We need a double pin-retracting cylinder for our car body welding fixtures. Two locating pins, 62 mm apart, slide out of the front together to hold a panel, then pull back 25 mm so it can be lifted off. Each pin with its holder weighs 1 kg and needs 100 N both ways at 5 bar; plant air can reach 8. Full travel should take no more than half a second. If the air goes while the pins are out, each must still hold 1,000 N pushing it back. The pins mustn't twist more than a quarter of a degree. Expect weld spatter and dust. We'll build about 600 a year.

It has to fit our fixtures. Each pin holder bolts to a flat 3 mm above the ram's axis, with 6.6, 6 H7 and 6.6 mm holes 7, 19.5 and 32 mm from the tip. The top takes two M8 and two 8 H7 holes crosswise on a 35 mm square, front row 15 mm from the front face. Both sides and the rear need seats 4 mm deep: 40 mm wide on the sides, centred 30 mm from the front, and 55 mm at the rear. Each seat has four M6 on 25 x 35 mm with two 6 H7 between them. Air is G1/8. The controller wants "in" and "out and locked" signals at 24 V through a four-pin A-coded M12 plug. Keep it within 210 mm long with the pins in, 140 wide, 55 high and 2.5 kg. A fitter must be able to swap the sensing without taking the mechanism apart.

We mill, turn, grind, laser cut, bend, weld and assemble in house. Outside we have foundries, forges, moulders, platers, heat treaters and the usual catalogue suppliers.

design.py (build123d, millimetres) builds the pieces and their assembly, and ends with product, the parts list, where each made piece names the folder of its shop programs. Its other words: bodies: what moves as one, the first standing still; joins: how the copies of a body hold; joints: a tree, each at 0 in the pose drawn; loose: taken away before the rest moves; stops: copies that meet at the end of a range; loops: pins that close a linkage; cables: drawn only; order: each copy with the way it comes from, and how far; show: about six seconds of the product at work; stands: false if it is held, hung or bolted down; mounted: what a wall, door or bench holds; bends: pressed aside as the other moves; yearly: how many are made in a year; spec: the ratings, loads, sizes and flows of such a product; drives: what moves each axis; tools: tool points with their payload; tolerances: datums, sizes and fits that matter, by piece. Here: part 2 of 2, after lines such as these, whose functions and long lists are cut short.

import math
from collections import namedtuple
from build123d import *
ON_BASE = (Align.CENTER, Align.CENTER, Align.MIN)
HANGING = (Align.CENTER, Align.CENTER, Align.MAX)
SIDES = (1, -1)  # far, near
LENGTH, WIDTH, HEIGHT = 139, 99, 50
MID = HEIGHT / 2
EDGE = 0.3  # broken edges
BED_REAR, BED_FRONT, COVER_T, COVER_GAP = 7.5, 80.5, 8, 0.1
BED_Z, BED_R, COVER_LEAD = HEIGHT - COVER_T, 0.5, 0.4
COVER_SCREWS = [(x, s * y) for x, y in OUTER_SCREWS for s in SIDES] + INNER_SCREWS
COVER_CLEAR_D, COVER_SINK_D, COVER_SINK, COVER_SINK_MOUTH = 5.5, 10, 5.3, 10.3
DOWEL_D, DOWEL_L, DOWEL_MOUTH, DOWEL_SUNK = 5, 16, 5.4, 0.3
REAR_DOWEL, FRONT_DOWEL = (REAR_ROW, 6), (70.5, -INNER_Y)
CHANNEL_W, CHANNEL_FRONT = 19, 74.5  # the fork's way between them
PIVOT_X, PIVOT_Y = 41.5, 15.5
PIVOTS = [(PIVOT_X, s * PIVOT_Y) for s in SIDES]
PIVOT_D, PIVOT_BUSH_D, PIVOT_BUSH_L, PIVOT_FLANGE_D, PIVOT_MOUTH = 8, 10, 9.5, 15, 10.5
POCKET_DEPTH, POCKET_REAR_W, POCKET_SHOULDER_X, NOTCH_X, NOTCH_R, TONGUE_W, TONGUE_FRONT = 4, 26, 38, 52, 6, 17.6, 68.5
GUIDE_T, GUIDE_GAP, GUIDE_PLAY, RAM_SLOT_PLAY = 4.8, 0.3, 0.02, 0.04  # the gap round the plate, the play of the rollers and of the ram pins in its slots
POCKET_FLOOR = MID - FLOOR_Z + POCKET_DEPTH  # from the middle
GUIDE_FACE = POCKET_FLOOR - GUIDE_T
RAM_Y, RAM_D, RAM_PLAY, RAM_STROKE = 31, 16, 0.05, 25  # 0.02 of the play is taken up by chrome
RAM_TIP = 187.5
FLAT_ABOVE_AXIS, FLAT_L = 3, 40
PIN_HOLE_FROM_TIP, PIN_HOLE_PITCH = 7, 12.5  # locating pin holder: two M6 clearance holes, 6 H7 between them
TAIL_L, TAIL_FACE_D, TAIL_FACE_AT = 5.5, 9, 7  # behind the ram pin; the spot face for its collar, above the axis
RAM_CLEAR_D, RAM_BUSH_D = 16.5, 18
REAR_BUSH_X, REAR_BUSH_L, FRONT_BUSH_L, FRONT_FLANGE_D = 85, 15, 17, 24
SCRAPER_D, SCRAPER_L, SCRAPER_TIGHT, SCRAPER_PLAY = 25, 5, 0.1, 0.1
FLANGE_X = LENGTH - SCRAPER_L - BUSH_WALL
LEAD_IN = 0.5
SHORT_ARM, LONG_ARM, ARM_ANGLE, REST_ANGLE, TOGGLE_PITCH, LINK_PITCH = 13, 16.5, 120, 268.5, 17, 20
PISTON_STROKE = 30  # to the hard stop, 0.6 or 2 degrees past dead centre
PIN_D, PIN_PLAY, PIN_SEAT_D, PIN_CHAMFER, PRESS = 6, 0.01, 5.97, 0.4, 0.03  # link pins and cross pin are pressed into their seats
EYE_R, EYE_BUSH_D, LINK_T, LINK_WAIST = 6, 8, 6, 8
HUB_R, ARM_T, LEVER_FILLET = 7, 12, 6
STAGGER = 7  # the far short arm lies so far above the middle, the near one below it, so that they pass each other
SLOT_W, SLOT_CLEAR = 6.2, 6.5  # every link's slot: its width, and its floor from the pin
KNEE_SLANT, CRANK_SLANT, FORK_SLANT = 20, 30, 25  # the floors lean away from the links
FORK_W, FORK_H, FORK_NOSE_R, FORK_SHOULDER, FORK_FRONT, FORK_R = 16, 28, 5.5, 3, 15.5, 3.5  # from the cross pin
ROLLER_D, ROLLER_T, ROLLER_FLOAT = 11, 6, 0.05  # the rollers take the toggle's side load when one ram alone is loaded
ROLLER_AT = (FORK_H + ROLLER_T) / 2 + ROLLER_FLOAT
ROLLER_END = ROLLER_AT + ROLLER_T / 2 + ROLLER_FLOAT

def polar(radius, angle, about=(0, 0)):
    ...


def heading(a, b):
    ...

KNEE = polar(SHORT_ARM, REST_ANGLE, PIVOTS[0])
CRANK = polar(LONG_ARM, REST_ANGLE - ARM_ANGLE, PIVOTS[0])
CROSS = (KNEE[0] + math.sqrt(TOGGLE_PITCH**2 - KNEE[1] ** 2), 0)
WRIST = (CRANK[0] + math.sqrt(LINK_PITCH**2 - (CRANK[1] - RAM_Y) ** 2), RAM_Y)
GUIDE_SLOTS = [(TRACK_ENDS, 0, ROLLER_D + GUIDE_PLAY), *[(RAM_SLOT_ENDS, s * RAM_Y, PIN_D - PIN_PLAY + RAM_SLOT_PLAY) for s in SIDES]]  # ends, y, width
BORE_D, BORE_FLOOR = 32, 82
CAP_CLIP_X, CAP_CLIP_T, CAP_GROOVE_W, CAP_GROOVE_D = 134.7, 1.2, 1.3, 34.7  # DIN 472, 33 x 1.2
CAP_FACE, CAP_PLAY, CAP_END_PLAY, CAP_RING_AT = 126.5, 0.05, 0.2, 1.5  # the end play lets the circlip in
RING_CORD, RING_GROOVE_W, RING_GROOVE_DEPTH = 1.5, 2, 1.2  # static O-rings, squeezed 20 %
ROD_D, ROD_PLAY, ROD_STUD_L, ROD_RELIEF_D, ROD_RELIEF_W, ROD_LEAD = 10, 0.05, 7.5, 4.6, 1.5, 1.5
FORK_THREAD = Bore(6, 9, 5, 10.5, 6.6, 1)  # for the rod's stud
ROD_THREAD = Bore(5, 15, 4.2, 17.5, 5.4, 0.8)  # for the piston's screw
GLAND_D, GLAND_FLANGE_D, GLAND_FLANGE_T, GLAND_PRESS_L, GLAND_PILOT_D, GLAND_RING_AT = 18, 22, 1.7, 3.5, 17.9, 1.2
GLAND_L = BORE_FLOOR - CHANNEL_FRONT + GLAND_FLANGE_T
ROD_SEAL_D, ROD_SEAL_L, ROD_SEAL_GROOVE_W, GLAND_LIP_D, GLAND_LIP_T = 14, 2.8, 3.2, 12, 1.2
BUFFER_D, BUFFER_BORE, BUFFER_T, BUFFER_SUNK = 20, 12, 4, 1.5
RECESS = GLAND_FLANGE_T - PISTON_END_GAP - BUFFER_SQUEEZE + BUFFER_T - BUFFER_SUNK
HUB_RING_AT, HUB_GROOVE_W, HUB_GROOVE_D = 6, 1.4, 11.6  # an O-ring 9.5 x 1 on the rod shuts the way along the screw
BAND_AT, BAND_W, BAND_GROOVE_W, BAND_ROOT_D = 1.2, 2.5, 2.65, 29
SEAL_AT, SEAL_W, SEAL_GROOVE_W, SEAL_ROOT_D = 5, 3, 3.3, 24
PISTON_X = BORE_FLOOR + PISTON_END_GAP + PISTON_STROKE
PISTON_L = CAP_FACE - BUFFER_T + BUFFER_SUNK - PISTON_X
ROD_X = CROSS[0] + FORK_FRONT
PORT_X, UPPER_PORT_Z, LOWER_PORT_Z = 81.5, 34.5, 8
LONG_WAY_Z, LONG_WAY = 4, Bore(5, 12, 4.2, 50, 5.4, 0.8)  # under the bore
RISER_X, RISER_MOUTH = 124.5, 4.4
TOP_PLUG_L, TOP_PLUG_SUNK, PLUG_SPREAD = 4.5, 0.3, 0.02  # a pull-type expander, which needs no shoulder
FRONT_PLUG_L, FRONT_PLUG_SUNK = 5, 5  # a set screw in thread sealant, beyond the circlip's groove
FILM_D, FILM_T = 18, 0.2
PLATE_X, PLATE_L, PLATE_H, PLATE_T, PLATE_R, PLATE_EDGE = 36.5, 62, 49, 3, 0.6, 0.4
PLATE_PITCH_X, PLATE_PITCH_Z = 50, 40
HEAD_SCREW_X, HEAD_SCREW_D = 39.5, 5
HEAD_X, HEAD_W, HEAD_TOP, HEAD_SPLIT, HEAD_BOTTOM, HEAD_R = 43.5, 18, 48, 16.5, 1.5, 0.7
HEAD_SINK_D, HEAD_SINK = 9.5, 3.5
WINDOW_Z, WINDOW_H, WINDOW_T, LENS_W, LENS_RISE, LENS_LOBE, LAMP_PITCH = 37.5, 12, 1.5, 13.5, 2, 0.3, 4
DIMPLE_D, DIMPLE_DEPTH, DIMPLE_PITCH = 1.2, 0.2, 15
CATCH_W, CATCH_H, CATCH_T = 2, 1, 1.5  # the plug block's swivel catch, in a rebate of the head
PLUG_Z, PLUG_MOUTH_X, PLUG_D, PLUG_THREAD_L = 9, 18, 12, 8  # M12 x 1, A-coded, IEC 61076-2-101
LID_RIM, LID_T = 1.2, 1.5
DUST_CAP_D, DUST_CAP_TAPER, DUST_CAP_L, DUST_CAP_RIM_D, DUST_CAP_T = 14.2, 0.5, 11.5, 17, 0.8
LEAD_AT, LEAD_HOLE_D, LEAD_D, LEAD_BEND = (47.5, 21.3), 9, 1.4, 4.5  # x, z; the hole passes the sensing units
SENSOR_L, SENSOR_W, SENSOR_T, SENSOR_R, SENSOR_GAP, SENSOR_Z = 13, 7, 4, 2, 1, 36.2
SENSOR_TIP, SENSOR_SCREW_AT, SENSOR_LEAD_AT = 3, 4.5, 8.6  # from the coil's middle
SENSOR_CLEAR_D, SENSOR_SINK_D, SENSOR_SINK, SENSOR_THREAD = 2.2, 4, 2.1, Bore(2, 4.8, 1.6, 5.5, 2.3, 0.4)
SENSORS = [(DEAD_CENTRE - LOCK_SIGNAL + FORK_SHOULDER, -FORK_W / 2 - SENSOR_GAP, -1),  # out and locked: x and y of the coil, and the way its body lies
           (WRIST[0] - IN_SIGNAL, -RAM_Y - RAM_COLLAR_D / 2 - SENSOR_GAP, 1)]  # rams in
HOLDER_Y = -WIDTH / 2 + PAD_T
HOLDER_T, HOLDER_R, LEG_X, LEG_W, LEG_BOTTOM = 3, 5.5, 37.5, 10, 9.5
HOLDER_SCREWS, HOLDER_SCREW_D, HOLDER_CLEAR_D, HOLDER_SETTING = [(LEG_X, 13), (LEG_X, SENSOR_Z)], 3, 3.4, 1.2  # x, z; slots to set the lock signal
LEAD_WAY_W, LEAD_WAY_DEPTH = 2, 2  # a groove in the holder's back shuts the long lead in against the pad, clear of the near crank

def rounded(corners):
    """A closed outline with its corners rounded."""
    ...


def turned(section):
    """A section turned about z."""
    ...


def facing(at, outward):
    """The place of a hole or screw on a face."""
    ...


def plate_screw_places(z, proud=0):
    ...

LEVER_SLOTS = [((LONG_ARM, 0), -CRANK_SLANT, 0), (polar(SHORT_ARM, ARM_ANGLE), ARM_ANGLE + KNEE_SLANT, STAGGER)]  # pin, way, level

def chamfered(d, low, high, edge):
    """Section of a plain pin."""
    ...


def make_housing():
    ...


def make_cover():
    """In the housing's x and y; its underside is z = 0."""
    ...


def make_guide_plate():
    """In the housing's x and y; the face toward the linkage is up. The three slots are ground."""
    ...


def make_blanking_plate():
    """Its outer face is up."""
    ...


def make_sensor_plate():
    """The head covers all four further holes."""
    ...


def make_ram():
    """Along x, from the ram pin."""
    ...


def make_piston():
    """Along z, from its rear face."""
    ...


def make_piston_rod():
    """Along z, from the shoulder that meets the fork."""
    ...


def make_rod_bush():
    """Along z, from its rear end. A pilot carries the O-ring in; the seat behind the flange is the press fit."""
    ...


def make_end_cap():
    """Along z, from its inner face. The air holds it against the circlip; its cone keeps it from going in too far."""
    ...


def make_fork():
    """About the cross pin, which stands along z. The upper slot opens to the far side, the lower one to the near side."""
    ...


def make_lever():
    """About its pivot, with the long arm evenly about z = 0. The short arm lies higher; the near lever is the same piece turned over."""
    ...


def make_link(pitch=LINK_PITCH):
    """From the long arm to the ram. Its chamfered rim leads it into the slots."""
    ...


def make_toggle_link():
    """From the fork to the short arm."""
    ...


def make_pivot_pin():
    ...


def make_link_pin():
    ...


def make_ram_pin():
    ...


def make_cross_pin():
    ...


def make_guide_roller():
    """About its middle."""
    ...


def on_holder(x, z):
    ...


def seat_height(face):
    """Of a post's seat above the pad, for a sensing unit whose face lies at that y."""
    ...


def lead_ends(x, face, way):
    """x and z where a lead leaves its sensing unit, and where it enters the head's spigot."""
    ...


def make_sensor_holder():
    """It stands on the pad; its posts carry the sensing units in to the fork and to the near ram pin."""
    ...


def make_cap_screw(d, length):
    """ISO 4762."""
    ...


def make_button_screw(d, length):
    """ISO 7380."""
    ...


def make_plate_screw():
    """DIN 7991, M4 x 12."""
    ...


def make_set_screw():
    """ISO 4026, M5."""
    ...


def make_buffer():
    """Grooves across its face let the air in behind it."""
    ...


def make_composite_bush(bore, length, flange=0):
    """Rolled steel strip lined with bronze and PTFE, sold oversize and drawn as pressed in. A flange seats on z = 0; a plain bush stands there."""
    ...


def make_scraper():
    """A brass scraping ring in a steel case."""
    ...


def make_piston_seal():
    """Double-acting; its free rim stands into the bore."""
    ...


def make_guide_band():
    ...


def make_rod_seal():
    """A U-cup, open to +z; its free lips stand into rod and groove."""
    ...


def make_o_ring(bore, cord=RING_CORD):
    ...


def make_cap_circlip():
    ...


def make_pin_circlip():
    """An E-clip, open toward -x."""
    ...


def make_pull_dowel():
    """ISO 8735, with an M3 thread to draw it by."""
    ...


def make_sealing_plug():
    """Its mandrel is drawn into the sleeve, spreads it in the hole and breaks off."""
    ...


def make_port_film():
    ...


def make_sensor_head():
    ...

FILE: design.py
def make_lamp_window():
    """A bulged lens with one lobe over each lamp, and a dimple at both ends of each lobe."""
    radius = (LENS_W**2 / 4 + LENS_RISE**2) / (2 * LENS_RISE)
    axis, rows = HEAD_W + LENS_RISE - radius, [WINDOW_Z + k * LAMP_PITCH for k in (-1, 0, 1)]
    low, high, valley = WINDOW_Z - WINDOW_H / 2, WINDOW_Z + WINDOW_H / 2, HEAD_X + radius - LENS_LOBE
    with BuildPart() as window:
        with BuildSketch(Plane.XY.offset(axis)):
            with BuildLine():
                Polyline((valley, high), (HEAD_X, high), (HEAD_X, low), (valley, low))
                for row in rows:
                    ThreePointArc((valley, row - LAMP_PITCH / 2), (HEAD_X + radius, row), (valley, row + LAMP_PITCH / 2))
            make_face()
        revolve(axis=Axis((HEAD_X, 0, axis), (0, 1, 0)))
        split(bisect_by=Plane.XY.offset(HEAD_W))
        with Locations((HEAD_X, WINDOW_Z, HEAD_W)):
            Box(HEAD_W, WINDOW_H, WINDOW_T, align=HANGING)
        fillet([window.edges().filter_by(Axis.Y).sort_by_distance((HEAD_X + s * HEAD_W / 2, WINDOW_Z, HEAD_W))[0] for s in SIDES], HEAD_R)
        with Locations(*[(HEAD_X + s * DIMPLE_PITCH / 2, row, HEAD_W) for s in SIDES for row in rows]):
            Cylinder(DIMPLE_D / 2, DIMPLE_DEPTH, align=HANGING, mode=Mode.SUBTRACT)
    return window.part


def make_lamp():
    with BuildPart() as lamp:
        Box(3.2, 1.6, 0.9, align=ON_BASE)
    return lamp.part


def plug_axis():
    """From the M12 plug's mouth outward."""
    return facing((PLUG_MOUTH_X, PLUG_Z, HEAD_W / 2), (-1, 0, 0))


def make_plug_block():
    tall, neck = HEAD_SPLIT - HEAD_BOTTOM, HEAD_X - HEAD_W / 2 - PLUG_MOUTH_X
    r = PLUG_D / 2
    with BuildPart() as block:
        with Locations((HEAD_X, PLUG_Z, 0)):
            Box(HEAD_W, tall, HEAD_W, align=ON_BASE)
        fillet(block.edges(), LEAD_IN)
        with Locations((HEAD_X, PLUG_Z, HEAD_W)):
            Box(HEAD_W - 2 * LID_RIM, tall - 2 * LID_RIM, LID_T, align=HANGING, mode=Mode.SUBTRACT)
        with Locations((HEAD_X, HEAD_SPLIT - LEAD_IN, HEAD_W)):
            Box(CATCH_W, CATCH_H + LEAD_IN, CATCH_T, align=(Align.CENTER, Align.MIN, Align.MAX))
        flared = [(0, -neck, 0), (tall / 2 - 0.6, -neck, 0), (r, 1.2 - neck, 2.5), (r - 0.4, -PLUG_THREAD_L - 1.5, 0), (r, -PLUG_THREAD_L - 1, 0),
                  (r, -1.6, 0), (r - 0.6, -1, 0), (5, -1, 0), (5, -PLUG_THREAD_L - 2, 0), (0, -PLUG_THREAD_L - 2, 0)]
        revolve(plug_axis() * Plane.XZ.location * rounded(flared), Axis(plug_axis().position, (1, 0, 0)))
    return block.part


def make_plug_lid():
    with BuildPart() as lid:
        with Locations((HEAD_X, PLUG_Z, HEAD_W - LID_T)):
            Box(HEAD_W - 2 * LID_RIM, HEAD_SPLIT - HEAD_BOTTOM - 2 * LID_RIM, LID_T - 0.1, align=ON_BASE)
        chamfer(lid.edges().group_by(Axis.Z)[-1], LEAD_IN)
    return lid.part


def make_plug_insert():
    with BuildPart() as insert:
        Cylinder(5, PLUG_THREAD_L + 2, align=HANGING)
        Cylinder(4.15, PLUG_THREAD_L + 1, align=HANGING, mode=Mode.SUBTRACT)
        with PolarLocations(4.15, 1):  # the A key
            Cylinder(0.7, PLUG_THREAD_L + 1, align=HANGING)
    return insert.part


def make_plug_pin():
    return turned(chamfered(1, 0, 6, EDGE))


def make_dust_cap():
    """z = 0 is the inside of its closed end."""
    r, t, rim = DUST_CAP_D / 2, DUST_CAP_T, DUST_CAP_RIM_D / 2
    section = [(0, 0, 0), (PLUG_D / 2, 0, 0), (PLUG_D / 2, t - DUST_CAP_L, 0), (r, t - DUST_CAP_L, EDGE), (r - DUST_CAP_TAPER, 0, LEAD_IN), (rim, 0, EDGE), (rim, t, EDGE), (0, t, 0)]
    with BuildPart() as cap:
        revolve(Plane.XZ * rounded(section), Axis.Z)
    return cap.part


def make_sensing_unit():
    """It lies on z = 0 with its body along +x; its coil, on the z axis, looks up."""
    with BuildPart() as unit:
        with Locations((SENSOR_L / 2 - SENSOR_TIP, 0, 0)):
            Box(SENSOR_L, SENSOR_W, SENSOR_T, align=ON_BASE)
        fillet(unit.edges().filter_by(Axis.Z).group_by(Axis.X)[0], SENSOR_R)
        with Locations((SENSOR_SCREW_AT, 0, SENSOR_T)):
            CounterBoreHole(SENSOR_CLEAR_D / 2, SENSOR_SINK_D / 2, SENSOR_SINK)
    return unit.part


# Places

def along(x, y=0):
    """A piece's z axis laid along the rams."""
    return Location((x, y, MID), (0, 90, 0))


def sided(point, side):
    return point[0], side * point[1]


def aimed(start, end, side, z):
    """At start, with x toward end; both are given for the far side."""
    return Location((*sided(start, side), z), (0, 0, side * heading(start, end)))


def lever_place(side):
    return aimed(PIVOTS[0], CRANK, side, MID) * Rotation(0 if side > 0 else 180, 0, 0)


def eyes(place, pitch):
    """The places of a link's two bushes."""
    return [place * Pos(x, 0, -LINK_T / 2) for x in (0, pitch)]


TOGGLE_LINKS = [aimed(CROSS, KNEE, s, MID + s * STAGGER) for s in SIDES]
RAM_LINKS = [aimed(CRANK, WRIST, s, MID) for s in SIDES]
ROLLERS = [Location((*CROSS, MID - s * ROLLER_AT)) for s in SIDES]  # lower, upper
HEAD = Location((0, -WIDTH / 2 - PLATE_T, 0), (90, 0, 0))
HOLDER = Location((0, HOLDER_Y, MID), (-90, 0, 0))
SENSOR_PLACES = [HOLDER * Location((*on_holder(x, SENSOR_Z), seat_height(face)), (0, 0, 90 - 90 * way)) for x, face, way in SENSORS]

if __name__ == "__main__":
    ram, lever, link, toggle_link = make_ram(), make_lever(), make_link(), make_toggle_link()
    guide_plate, roller, pivot_pin, link_pin, ram_pin = make_guide_plate(), make_guide_roller(), make_pivot_pin(), make_link_pin(), make_ram_pin()
    pivot_bush, eye_bush = make_composite_bush(PIVOT_D, PIVOT_BUSH_L, PIVOT_FLANGE_D), make_composite_bush(PIN_D, LINK_T)
    rear_bush, front_bush = make_composite_bush(RAM_D, REAR_BUSH_L), make_composite_bush(RAM_D, FRONT_BUSH_L, FRONT_FLANGE_D)
    scraper, buffer, dowel, film = make_scraper(), make_buffer(), make_pull_dowel(), make_port_film()
    cover_screw, plate_screw, holder_screw, sensor_screw = make_cap_screw(5, 16), make_plate_screw(), make_button_screw(HOLDER_SCREW_D, 8), make_cap_screw(SENSOR_THREAD.d, 6)
    sensing_unit, lamp, plug_pin = make_sensing_unit(), make_lamp(), make_plug_pin()
    assembly = Compound(children=[
        Location((0, 0, 0)) * make_housing(),  # Housing-1
        Location((0, 0, BED_Z)) * make_cover(),  # Cover-1
        *[Location((x, y, HEIGHT - COVER_SINK)) * cover_screw for x, y in COVER_SCREWS],  # Cover screw
        *[Location((x, y, HEIGHT - DOWEL_SUNK)) * dowel for x, y in (REAR_DOWEL, FRONT_DOWEL)],  # Cover dowel
        Location((0, 0, MID - POCKET_FLOOR)) * guide_plate,  # Guide plate-1
        Location((0, 0, MID + POCKET_FLOOR), (180, 0, 0)) * guide_plate,  # Guide plate-2
        *[Location((x, y, MID - s * GUIDE_FACE), (90 - 90 * s, 0, 90)) * pivot_bush for s in SIDES for x, y in PIVOTS],  # Pivot bush
        Location((RISER_X, 0, HEIGHT - TOP_PLUG_SUNK)) * make_sealing_plug(),  # Top air plug-1
        facing((LENGTH - FRONT_PLUG_SUNK, 0, LONG_WAY_Z), (1, 0, 0)) * make_set_screw(),  # Front air plug-1
        *[along(REAR_BUSH_X, s * RAM_Y) * rear_bush for s in SIDES],  # Rear ram bush
        *[along(FLANGE_X, s * RAM_Y) * front_bush for s in SIDES],  # Front ram bush
        *[along(LENGTH - SCRAPER_L, s * RAM_Y) * scraper for s in SIDES],  # Scraper
        along(CHANNEL_FRONT) * make_rod_bush(),  # Rod bush-1
        along(CHANNEL_FRONT + GLAND_RING_AT + RING_GROOVE_W / 2) * make_o_ring(15),  # Bush O-ring-1
        along(CHANNEL_FRONT + GLAND_L - GLAND_LIP_T - ROD_SEAL_GROOVE_W) * make_rod_seal(),  # Rod seal-1
        along(CAP_FACE) * make_end_cap(),  # End cap-1
        along(CAP_FACE + CAP_RING_AT + RING_GROOVE_W / 2) * make_o_ring(29),  # Cap O-ring-1
        along(CAP_CLIP_X) * make_cap_circlip(),  # Cap circlip-1
        along(PISTON_X) * make_piston(),  # Piston-1
        along(PISTON_X + SEAL_AT + (SEAL_GROOVE_W - SEAL_W) / 2) * make_piston_seal(),  # Piston seal-1
        along(PISTON_X + BAND_AT + (BAND_GROOVE_W - BAND_W) / 2) * make_guide_band(),  # Guide band-1
        along(PISTON_X + HUB_RING_AT + HUB_GROOVE_W / 2) * make_o_ring(9.5, 1),  # Piston O-ring-1
        *[along(face + BUFFER_SUNK - BUFFER_T) * buffer for face in (PISTON_X + RECESS, CAP_FACE)],  # Buffer
        along(PISTON_X + PISTON_L) * make_button_screw(ROD_THREAD.d, 16),  # Piston screw-1
        along(ROD_X) * make_piston_rod(),  # Piston rod-1
        Location((*CROSS, MID)) * make_fork(),  # Fork-1
        Location((*CROSS, MID)) * make_cross_pin(),  # Cross pin-1
        Location((*CROSS, MID + ROLLER_END)) * make_pin_circlip(),  # Pin circlip-1
        *[place * roller for place in ROLLERS],  # Guide roller
        *[place * toggle_link for place in TOGGLE_LINKS],  # Toggle link
        *[place * link for place in RAM_LINKS],  # Link
        *[eye * eye_bush for place in TOGGLE_LINKS for eye in eyes(place, TOGGLE_PITCH)],  # Eye bush
        *[eye * eye_bush for place in RAM_LINKS for eye in eyes(place, LINK_PITCH)],  # Eye bush
        *[place * Pos(Z=-ROLLER_T / 2) * eye_bush for place in ROLLERS],  # Eye bush
        *[lever_place(s) * lever for s in SIDES],  # Lever
        *[lever_place(s) * pivot_pin for s in SIDES],  # Pivot pin
        *[lever_place(s) * Pos(*pin, level) * link_pin for s in SIDES for pin, _, level in LEVER_SLOTS],  # Link pin
        *[Location((*sided(WRIST, s), MID)) * ram for s in SIDES],  # Ram
        *[Location((*sided(WRIST, s), MID)) * ram_pin for s in SIDES],  # Ram pin
        Location((PLATE_X, WIDTH / 2, MID), (-90, 0, 0)) * make_blanking_plate(),  # Blanking plate-1
        Location((PLATE_X, -WIDTH / 2, MID), (90, 0, 0)) * make_sensor_plate(),  # Sensor plate-1
        *[place * plate_screw for s in SIDES for place in plate_screw_places(MID + s * PLATE_PITCH_Z / 2, PLATE_T)],  # Plate screw
        HEAD * make_sensor_head(),  # Sensor head-1
        HEAD * make_lamp_window(),  # Lamp window-1
        *[HEAD * Pos(HEAD_X, WINDOW_Z + k * LAMP_PITCH, HEAD_W - WINDOW_T - 1) * lamp for k in (-1, 0, 1)],  # Lamp
        HEAD * make_plug_block(),  # Plug block-1
        HEAD * make_plug_lid(),  # Plug lid-1
        HEAD * plug_axis() * make_plug_insert(),  # Plug insert-1
        *[HEAD * plug_axis() * Pos(*polar(2.5, 45 + 90 * k), -PLUG_THREAD_L - 1) * plug_pin for k in range(4)],  # Plug pin
        HEAD * Pos(HEAD_SCREW_X, MID, HEAD_W - HEAD_SINK) * make_cap_screw(HEAD_SCREW_D, 20),  # Head screw-1
        HOLDER * make_sensor_holder(),  # Sensor holder-1
        *[HOLDER * Pos(*on_holder(x, z), HOLDER_T) * holder_screw for x, z in HOLDER_SCREWS],  # Holder screw
        *[place * sensing_unit for place in SENSOR_PLACES],  # Sensing unit
        *[place * Pos(SENSOR_SCREW_AT, 0, SENSOR_T - SENSOR_SINK) * sensor_screw for place in SENSOR_PLACES],  # Sensor screw
        HEAD * plug_axis() * make_dust_cap(),  # Dust cap-1
        *[facing((PORT_X, -WIDTH / 2, max(z, FILM_D / 2)), (0, -1, 0)) * film for z in (UPPER_PORT_Z, LOWER_PORT_Z)],  # Port film
    ])


def copies(name, *numbers):
    return [f"{name}-{n}" for n in numbers]


def put(names, way, travel):
    return {"put": [names] if isinstance(names, str) else names, "from": way, "travel": travel}


def made(folder, material, finish, **more):
    return {"folder": folder, "material": material, "finish": finish, **more}


def bought(name, material, finish, grams, **more):
    return {"bought": name, "material": material, "finish": finish, "grams": grams, **more}


def thread(male, d, pitch, start, end):
    return {"male": male, "d": d, "pitch": pitch, "from": start, "to": end}


UP, DOWN, FRONT, REAR, FAR, NEAR = [0, 0, 1], [0, 0, -1], [1, 0, 0], [-1, 0, 0], [0, 1, 0], [0, -1, 0]
ALUMINIUM, PIN_STEEL, CASE_STEEL, LINED = "aluminium 6061-T6", "bearing steel 100Cr6", "case-hardening steel 16MnCr5", "mild steel strip with sintered bronze and PTFE lining"
LINK_STEEL = "alloy steel 42CrMo4"
HEAD_UNIT = "inductive sensor head 24 V DC, 2 x PNP 100 mA, three lamps, M12 plug, potted, sold with two sensing units on leads"
HEAD_PARTS = ["Sensor head-1", "Lamp window-1", *copies("Lamp", 1, 2, 3), "Plug block-1", "Plug lid-1", "Plug insert-1", *copies("Plug pin", 1, 2, 3, 4)]
NAMED_SIDES = [(1, 1, "far"), (2, -1, "near")]
NAMED_ROLLERS = [(1, -ROLLER_AT, "lower roller"), (2, ROLLER_AT, "upper roller")]
BAR_RATED, BAR_MOST = 5, 8
PISTON_AREA = math.pi * BORE_D**2 / 4
LOCKED_LOAD = 1000  # N that each ram holds with the toggle locked
SEAT_ZONE, RAM_ZONE, FLANK_PLACE = 0.02, 0.03, 0.005  # position of the pivot seats, and of the rams' guides and pin holes; the ground flanks, plus or minus


def lead(x, face, way):
    """From the back of a sensing unit into the head's spigot: the short lead straight down, the long one along its post and through the holder's groove."""
    unit, spigot = lead_ends(x, face, way)
    start, (x_end, z_end), y_end = (unit[0], face - SENSOR_T, SENSOR_Z), spigot, -WIDTH / 2
    if way > 0:
        y = start[1] - LEAD_BEND
        run = [([start[0], y, SENSOR_Z - LEAD_BEND], DOWN)]
    else:
        y, slant, length = HOLDER_Y + LEAD_WAY_DEPTH - LEAD_D / 2, heading(unit, spigot), math.dist(unit, spigot)
        dx, dz = polar(1, slant)
        run = [([start[0], HOLDER_Y + LEAD_BEND, SENSOR_Z], NEAR),
               *[([unit[0] + t * dx, level, unit[1] + t * dz], [dx, 0, dz]) for t, level in ((LEAD_BEND, HOLDER_Y), (length / 2, y), (length - (y - y_end), y))]]
    return {"d": LEAD_D, "finish": "black plastic", "through": [["frame", list(point), aim] for point, aim in [(start, NEAR), *run, ([x_end, y_end, z_end], NEAR)]]}


def bushed(name, *bushes):
    """A link or roller with its bushes pressed in, built on the bench."""
    return {"group": name.lower(), "steps": [{"put": [name]}, put(copies("Eye bush", *bushes), UP, 15)]}


BUSHED = {**{f"Toggle link-{n}": (2 * n - 1, 2 * n) for n in (1, 2)}, **{f"Link-{n}": (2 * n + 3, 2 * n + 4) for n in (1, 2)}, **{f"Guide roller-{n}": (n + 8,) for n in (1, 2)}}


def with_bushes(name):
    return [name, *copies("Eye bush", *BUSHED[name])]


def sideways(angle, side):
    return [*sided(polar(1, angle), side), 0]


def lever_steps(n):
    """One lever with its pivot and both links, built on the bench."""
    side = SIDES[n - 1]
    boss_way, (crank_way, knee_way) = [0, 0, side], (REST_ANGLE - ARM_ANGLE + way for _, way, _ in LEVER_SLOTS)
    return [{"put": [f"Pivot pin-{n}"]}, put(f"Lever-{n}", boss_way, 40), put(f"@link-{n}", sideways(crank_way, side), 20), put(f"@toggle link-{n}", sideways(knee_way, side), 20),
            put(copies("Link pin", 2 * n - 1, 2 * n), boss_way, 25)]


product = {
    "name": "Double pin-retracting cylinder with toggle lock, bore 32, stroke 25",
    "yearly": 600,
    "pieces": {
        "Housing": made("housing", ALUMINIUM, "aluminium"),
        "Cover": made("cover", ALUMINIUM, "aluminium"),
        "Sensor plate": made("sensor_plate", "mild steel S235", "blackened steel"),
        "Blanking plate": made("blanking_plate", "mild steel S235", "blackened steel"),
        "Ram": made("ram", "alloy steel 42CrMo4", "dark steel"),
        "Piston": made("piston", ALUMINIUM, "aluminium"),
        "Piston rod": made("piston_rod", LINK_STEEL, "chrome", threads=[thread(True, FORK_THREAD.d, FORK_THREAD.pitch, [0, 0, -ROD_STUD_L], [0, 0, -ROD_RELIEF_W])]),
        "Rod bush": made("rod_bush", "phosphor bronze", "bronze"),
        "End cap": made("end_cap", ALUMINIUM, "aluminium"),
        "Fork": made("fork", LINK_STEEL, "blackened steel", threads=[thread(False, FORK_THREAD.d, FORK_THREAD.pitch, [FORK_FRONT, 0, 0], [FORK_FRONT - FORK_THREAD.depth, 0, 0])]),
        "Cross pin": made("cross_pin", PIN_STEEL, "steel"),
        "Guide plate": made("guide_plate", CASE_STEEL, "ground steel"),
        "Guide roller": made("guide_roller", PIN_STEEL, "steel"),
        "Lever": made("lever", LINK_STEEL, "steel"),
        "Pivot pin": made("pivot_pin", PIN_STEEL, "dark steel"),
        "Toggle link": made("toggle_link", LINK_STEEL, "steel"),
        "Link": made("link", LINK_STEEL, "steel"),
        "Link pin": made("link_pin", PIN_STEEL, "steel"),
        "Ram pin": made("ram_pin", PIN_STEEL, "steel"),
        "Sensor holder": made("sensor_holder", ALUMINIUM, "aluminium"),
        "Cover screw": {"bought": "ISO4762 M5x16", "finish": "blackened steel"},
        "Piston screw": {"bought": "ISO7380 M5x16", "finish": "blackened steel"},
        "Head screw": {"bought": "ISO4762 M5x20", "finish": "blackened steel"},
        "Holder screw": {"bought": "ISO7380 M3x8"},
        "Sensor screw": {"bought": "ISO4762 M2x6"},
        "Plate screw": bought("countersunk socket screw DIN 7991 M4 x 12", "steel", "blackened steel", 1.3, threads=[thread(True, 4, 0.7, [0, 0, -2.3], [0, 0, -12])]),
        "Cover dowel": bought("hardened dowel pin 5 m6 x 16 with M3 pull thread, ISO 8735", "hardened steel, 60 HRC", "dark steel", 2),
        "Top air plug": bought("pull-type expanding sealing plug 4 x 4.5", "stainless steel", "steel", 0.4),
        "Front air plug": {"bought": "ISO4026 M5x5"},
        "Pivot bush": bought("flanged composite bush 8 x 10 x 9.5, flange 15", LINED, "copper", 2.7),
        "Eye bush": bought("wrapped composite bush 6 x 8 x 6", LINED, "copper", 1),
        "Rear ram bush": bought("wrapped composite bush 16 x 18 x 15", LINED, "copper", 6),
        "Front ram bush": bought("flanged composite bush 16 x 18 x 17, flange 24", LINED, "copper", 8.3),
        "Scraper": bought("metal rod scraper 16 x 25 x 5, brass ring in a steel case", "brass", "brass", 7),
        "Piston seal": bought("double-acting pneumatic piston seal 32 x 24 x 3", "rubber NBR", "black rubber", 1.1),
        "Guide band": bought("piston guide band 32 x 29 x 2.5", "PTFE", "brown plastic", 0.8, flexible=True),
        "Rod seal": bought("pneumatic rod seal 10 x 14 x 2.8, u-cup", "polyurethane rubber", "blue rubber", 0.2),
        "Buffer": bought("cylinder buffer ring 12 x 20 x 4, 90 Shore A", "polyurethane rubber", "yellow rubber", 1),
        "Bush O-ring": {"bought": "ORING 15x1.5", "material": "rubber NBR"},
        "Piston O-ring": {"bought": "ORING 9.5x1", "material": "rubber NBR"},
        "Cap O-ring": {"bought": "ORING 29x1.5", "material": "rubber NBR"},
        "Cap circlip": bought("bore circlip DIN 472 33 x 1.2, groove 34.7 x 1.3", "spring steel", "blackened spring steel", 2.3, flexible=True),
        "Pin circlip": {"bought": "DIN6799 4"},
        "Sensor head": bought(HEAD_UNIT, "PBT", "black plastic", 14),
        "Lamp window": bought(HEAD_UNIT, "PC", "smoked clear", 0.7),
        "Lamp": bought(HEAD_UNIT, "epoxy", "yellow plastic", 0.02),
        "Plug block": bought(HEAD_UNIT, "zinc", "#77797c paint", 17),
        "Plug lid": bought(HEAD_UNIT, "PBT", "#303032 plastic", 0.3),
        "Plug insert": bought(HEAD_UNIT, "PBT", "black plastic", 0.4),
        "Plug pin": bought(HEAD_UNIT, "brass", "gold", 0.04),
        "Sensing unit": bought("inductive sensing unit 24 V DC 10 mA, flush, range 2 mm, potted on the sensor head's lead", "PBT", "black plastic", 0.7),
        "Dust cap": bought("push-on dust cap for an M12 plug", "LDPE", "#c4c6ca plastic", 0.5),
        "Port film": bought("self-adhesive port cover 18", "PE film", "#c9c7c2 plastic", 0.05),
    },
    # The pivot seats place the guide plates, whose slots must lie in line with the rams and the rod. Only their press fit holds the link pins.
    "tolerances": {
        "Housing": {"features": [*[{"at": [x, y, (MID - POCKET_FLOOR) / 2], "d": PIVOT_BUSH_D, "size": "H7", "position": SEAT_ZONE} for x, y in PIVOTS],
                                 *[{"at": [REAR_BUSH_X + REAR_BUSH_L, s * RAM_Y, MID], "d": RAM_BUSH_D, "size": "H7", "position": RAM_ZONE} for s in SIDES]]},
        "Cover": {"datums": [[PIVOT_X, RAM_Y, POCKET_DEPTH], *[[x + PIVOT_BUSH_D / 2, y, (POCKET_DEPTH + COVER_T) / 2] for x, y in PIVOTS]],
                  "features": [{"at": [x, y, (POCKET_DEPTH + COVER_T) / 2], "d": PIVOT_BUSH_D, "size": "H7", "position": SEAT_ZONE} for x, y in PIVOTS]},
        "Guide plate": {"features": [{"at": [sum(ends) / 2, y + s * width / 2, GUIDE_T / 2], "place": FLANK_PLACE} for ends, y, width in GUIDE_SLOTS for s in SIDES]},
        "Ram": {"features": [{"at": [0, 0, s * (SLOT_W / 2 + TAIL_FACE_AT) / 2], "d": PIN_D, "position": RAM_ZONE} for s in SIDES]},
        "Lever": {"datums": [[PIVOT_D / 2, 0, 0]], "features": [{"at": [*pin, level + s * (SLOT_W + ARM_T) / 4], "d": PIN_SEAT_D, "size": "H6"} for pin, _, level in LEVER_SLOTS for s in SIDES]},
        "Link pin": {"features": [{"at": [0, 0, 0], "d": PIN_D - PIN_PLAY, "size": "h5"}]},
    },

    "bodies": {
        "frame": ["Housing-1"],
        "piston": ["Piston-1", "Piston seal-1", "Piston O-ring-1", "Guide band-1", "Buffer-1", "Piston screw-1", "Piston rod-1", "Fork-1", "Cross pin-1", "Pin circlip-1"],
        **{name: with_bushes(f"Guide roller-{n}") for n, _, name in NAMED_ROLLERS},
        **{f"{name} toggle link": with_bushes(f"Toggle link-{n}") for n, _, name in NAMED_SIDES},
        **{f"{name} lever": [f"Lever-{n}", f"Pivot pin-{n}", *copies("Link pin", 2 * n - 1, 2 * n)] for n, _, name in NAMED_SIDES},
        **{f"{name} ram link": with_bushes(f"Link-{n}") for n, _, name in NAMED_SIDES},
        **{f"{name} ram": [f"Ram-{n}", f"Ram pin-{n}"] for n, _, name in NAMED_SIDES},
        "dust cap": ["Dust cap-1"],
    },
    # The rod's stud is set in strong thread locker at 8 N m, the piston's screw in a weak one at 4, so that it lets go first.
    # Slots, rollers, ram pins and seals are greased for life. The top air plug is spread by its mandrel
    "joins": [
        *[[name, "Housing-1", "press"] for name in ("Top air plug-1", "Rod bush-1", *copies("Cover dowel", 1, 2), *copies("Pivot bush", 1, 2),
                                                    *copies("Rear ram bush", 1, 2), *copies("Front ram bush", 1, 2), *copies("Scraper", 1, 2))],
        *[[name, "Cover-1", "press"] for name in copies("Pivot bush", 3, 4)],
        *[[bush, f"Guide plate-{n}", "press"] for n in (1, 2) for bush in copies("Pivot bush", 2 * n - 1, 2 * n)],
        *[[pin, f"Lever-{n}", "press"] for n in (1, 2) for pin in (f"Pivot pin-{n}", *copies("Link pin", 2 * n - 1, 2 * n))],
        *[[bush, name, "press"] for name in BUSHED for bush in with_bushes(name)[1:]],
        ["Cross pin-1", "Fork-1", "press"],
        ["Buffer-1", "Piston-1", "press"],  # both buffers bulge out behind a lip
        ["Buffer-2", "End cap-1", "press"],
        *[[name, "Housing-1", "glue"] for name in copies("Port film", 1, 2)],  # peeled off before the hoses go on
    ],
    "joints": [
        {"name": "piston", "type": "slide", "on": "frame", "moves": "piston", "at": [PISTON_X, 0, MID], "axis": REAR, "range": [0, PISTON_STROKE]},
        *[joint for _, s, name in NAMED_SIDES for joint in (
            {"name": f"{name} toggle", "type": "hinge", "on": "piston", "moves": f"{name} toggle link", "at": [*CROSS, MID + s * STAGGER], "axis": [0, 0, -s]},
            {"name": f"{name} lever", "type": "hinge", "on": "frame", "moves": f"{name} lever", "at": [*sided(PIVOTS[0], s), MID], "axis": [0, 0, -s]},
            {"name": f"{name} crank", "type": "hinge", "on": f"{name} lever", "moves": f"{name} ram link", "at": [*sided(CRANK, s), MID], "axis": [0, 0, s]},
            {"name": f"{name} ram", "type": "slide", "on": "frame", "moves": f"{name} ram", "at": [FLANGE_X, s * RAM_Y, MID], "axis": FRONT, "range": [0, RAM_STROKE]})],
        *[{"name": name, "type": "hinge", "on": "piston", "moves": name, "at": [*CROSS, MID + z], "axis": UP} for _, z, name in NAMED_ROLLERS],
        # the cap comes off before the cable goes on
        {"name": "dust cap", "type": "slide", "on": "frame", "moves": "dust cap", "at": [PLUG_MOUTH_X, -WIDTH / 2 - PLATE_T - HEAD_W / 2, PLUG_Z], "axis": REAR, "range": [0, 30], "loose": True},
    ],
    "loops": [loop for _, s, name in NAMED_SIDES for loop in (
        {"between": [f"{name} toggle link", f"{name} lever"], "at": [*sided(KNEE, s), MID + s * STAGGER], "axis": UP},
        {"between": [f"{name} ram link", f"{name} ram"], "at": [*sided(WRIST, s), MID], "axis": UP})],
    "stops": [{"joint": "piston", "at": 0, "between": ["Piston-1", "Buffer-2"]}, {"joint": "piston", "at": PISTON_STROKE, "between": ["Guide roller-1", "Guide plate-1"]}],
    "bends": [["Buffer-1", "Rod bush-1"]],
    # These are the forces that drive the rams out; the rod side has a tenth less
    "drives": [{"joint": "piston", "by": ["Housing-1", "Piston-1"], "rated": round(PISTON_AREA * BAR_RATED / 10), "peak": round(PISTON_AREA * BAR_MOST / 10), "speed": 100}],
    # Each ram carries a locating pin and its holder, 1 kg together
    "tools": [{"on": f"Ram-{n}", "at": [RAM_TIP - PIN_HOLE_FROM_TIP - PIN_HOLE_PITCH, s * RAM_Y, MID + FLAT_ABOVE_AXIS], "payload_kg": 1} for n, s, _ in NAMED_SIDES],
    # Air, 2 to 8 bar, comes from the cell's 5/2 valve, whose exhaust throttles set the speed: lower port rams out, upper port rams in.
    # The cell's stop vents it; rams that are out stay locked.
    # One rail: 24 V DC, 0.2 A at most, from the cell's controller to the M12 plug (1 plus, 3 minus, 2 rams in, 4 rams out and locked).
    # The head feeds each sensing unit, 10 mA, through its own potted two-core lead, lights its lamps and switches the two PNP outputs.
    "cables": [lead(*sensor) for sensor in SENSORS],
    "order": [
        {"put": ["Housing-1"]},
        put("Guide plate-1", UP, 60),
        put(["Top air plug-1", *copies("Pivot bush", 1, 2), *copies("Cover dowel", 1, 2)], UP, 60),
        put(["Front air plug-1", *copies("Rear ram bush", 1, 2)], FRONT, 60),
        put(copies("Front ram bush", 1, 2), FRONT, 30),
        {"group": "gland", "steps": [{"put": ["Rod bush-1"]}, put("Rod seal-1", FRONT, 10), put("Bush O-ring-1", REAR, 10)]},
        put("@gland", FRONT, 75),
        *[bushed(name, *bushes) for name, bushes in BUSHED.items()],
        *[{"group": f"{name} lever", "steps": lever_steps(n)} for n, _, name in NAMED_SIDES],
        {"group": "cross pin", "steps": [{"put": ["Cross pin-1"]}, put("@guide roller-1", UP, 50)]},
        {"group": "linkage", "steps": [{"put": ["Fork-1"]}, *[put(f"@{name} lever", sideways(180 - FORK_SLANT, s), 30) for _, s, name in NAMED_SIDES],
                                       put("@cross pin", DOWN, 45), put("@guide roller-2", UP, 15), put("Pin circlip-1", FRONT, 10)]},
        put("@linkage", UP, 55),
        put("Piston rod-1", FRONT, 80),
        {"group": "piston", "steps": [{"put": ["Piston-1"]}, put("Piston seal-1", FRONT, 10), put("Guide band-1", REAR, 10), put("Piston O-ring-1", REAR, 10), put("Buffer-1", REAR, 10)]},
        put("@piston", FRONT, 30),
        put("Piston screw-1", FRONT, 35),
        {"group": "closure", "steps": [{"put": ["End cap-1"]}, put("Cap O-ring-1", REAR, 10), put("Buffer-2", REAR, 10)]},
        put("@closure", FRONT, 20),
        put("Cap circlip-1", FRONT, 10),
        put(copies("Ram", 1, 2), FRONT, 100),
        put(copies("Ram pin", 1, 2), UP, 50),
        put(copies("Scraper", 1, 2), FRONT, 60),
        {"group": "cover", "steps": [{"put": ["Cover-1"]}, put("Guide plate-2", DOWN, 10), put(copies("Pivot bush", 3, 4), DOWN, 15)]},
        put("@cover", UP, 20),
        put(copies("Cover screw", 1, 2, 3, 4, 5, 6), UP, 25),
        {"group": "cassette", "steps": [{"put": ["Sensor plate-1"]}, put(HEAD_PARTS, NEAR, 15), put("Head screw-1", NEAR, 25), put("Sensor holder-1", FAR, 10),
                                        put(copies("Holder screw", 1, 2), FAR, 40), put(copies("Sensing unit", 1, 2), FAR, 10), put(copies("Sensor screw", 1, 2), FAR, 10)]},
        put("@cassette", NEAR, 45),
        put(copies("Plate screw", 3, 4, 7, 8), NEAR, 20),
        put("Blanking plate-1", FAR, 10),
        put(copies("Plate screw", 1, 2, 5, 6), FAR, 20),
        put("Dust cap-1", REAR, 15),
        put(copies("Port film", 1, 2), NEAR, 10),
    ],
    "show": [{"move": {"piston": PISTON_STROKE}, "seconds": 1.5}, {"light": True, "seconds": 1}, {"move": {"piston": 0}, "seconds": 1.5},
             {"move": {"piston": PISTON_STROKE}, "seconds": 0.8}, {"light": True, "seconds": 0.5}, {"move": {"piston": 0}, "seconds": 0.8}],
    "stands": False,
    "mounted": ["Housing-1"],
    "spec": {
        "size": [RAM_TIP, None, HEIGHT],
        "grams": 2100,
        "volts": 24,
        "mates": [["Housing-1", "G1/8"]],
        "work": [{"drive": "piston", "by": "fluid", "out": f"{name} ram", "travel": RAM_STROKE, "newtons": 100, "rated": round(PISTON_AREA * BAR_RATED / 10)} for _, _, name in NAMED_SIDES],
        "loads": [*[{"on": f"Ram-{n}", "newtons": LOCKED_LOAD, "way": REAR, "at": [RAM_TIP, s * RAM_Y, MID]} for n, s, _ in NAMED_SIDES], {"in": "Housing-1", "bar": BAR_MOST}],
        "flows": [
            {"of": "air", "bar": BAR_MOST, "in": [PORT_X, 2 - WIDTH / 2, LOWER_PORT_Z], "out": [CAP_FACE - 1, 0, MID + BORE_D / 2 - 2], "bore": 3},
            {"of": "air", "bar": BAR_MOST, "in": [PORT_X, 2 - WIDTH / 2, UPPER_PORT_Z], "out": [BORE_FLOOR + 3, 0, MID + BORE_D / 2 - 2], "bore": 3},
        ],
    },
}
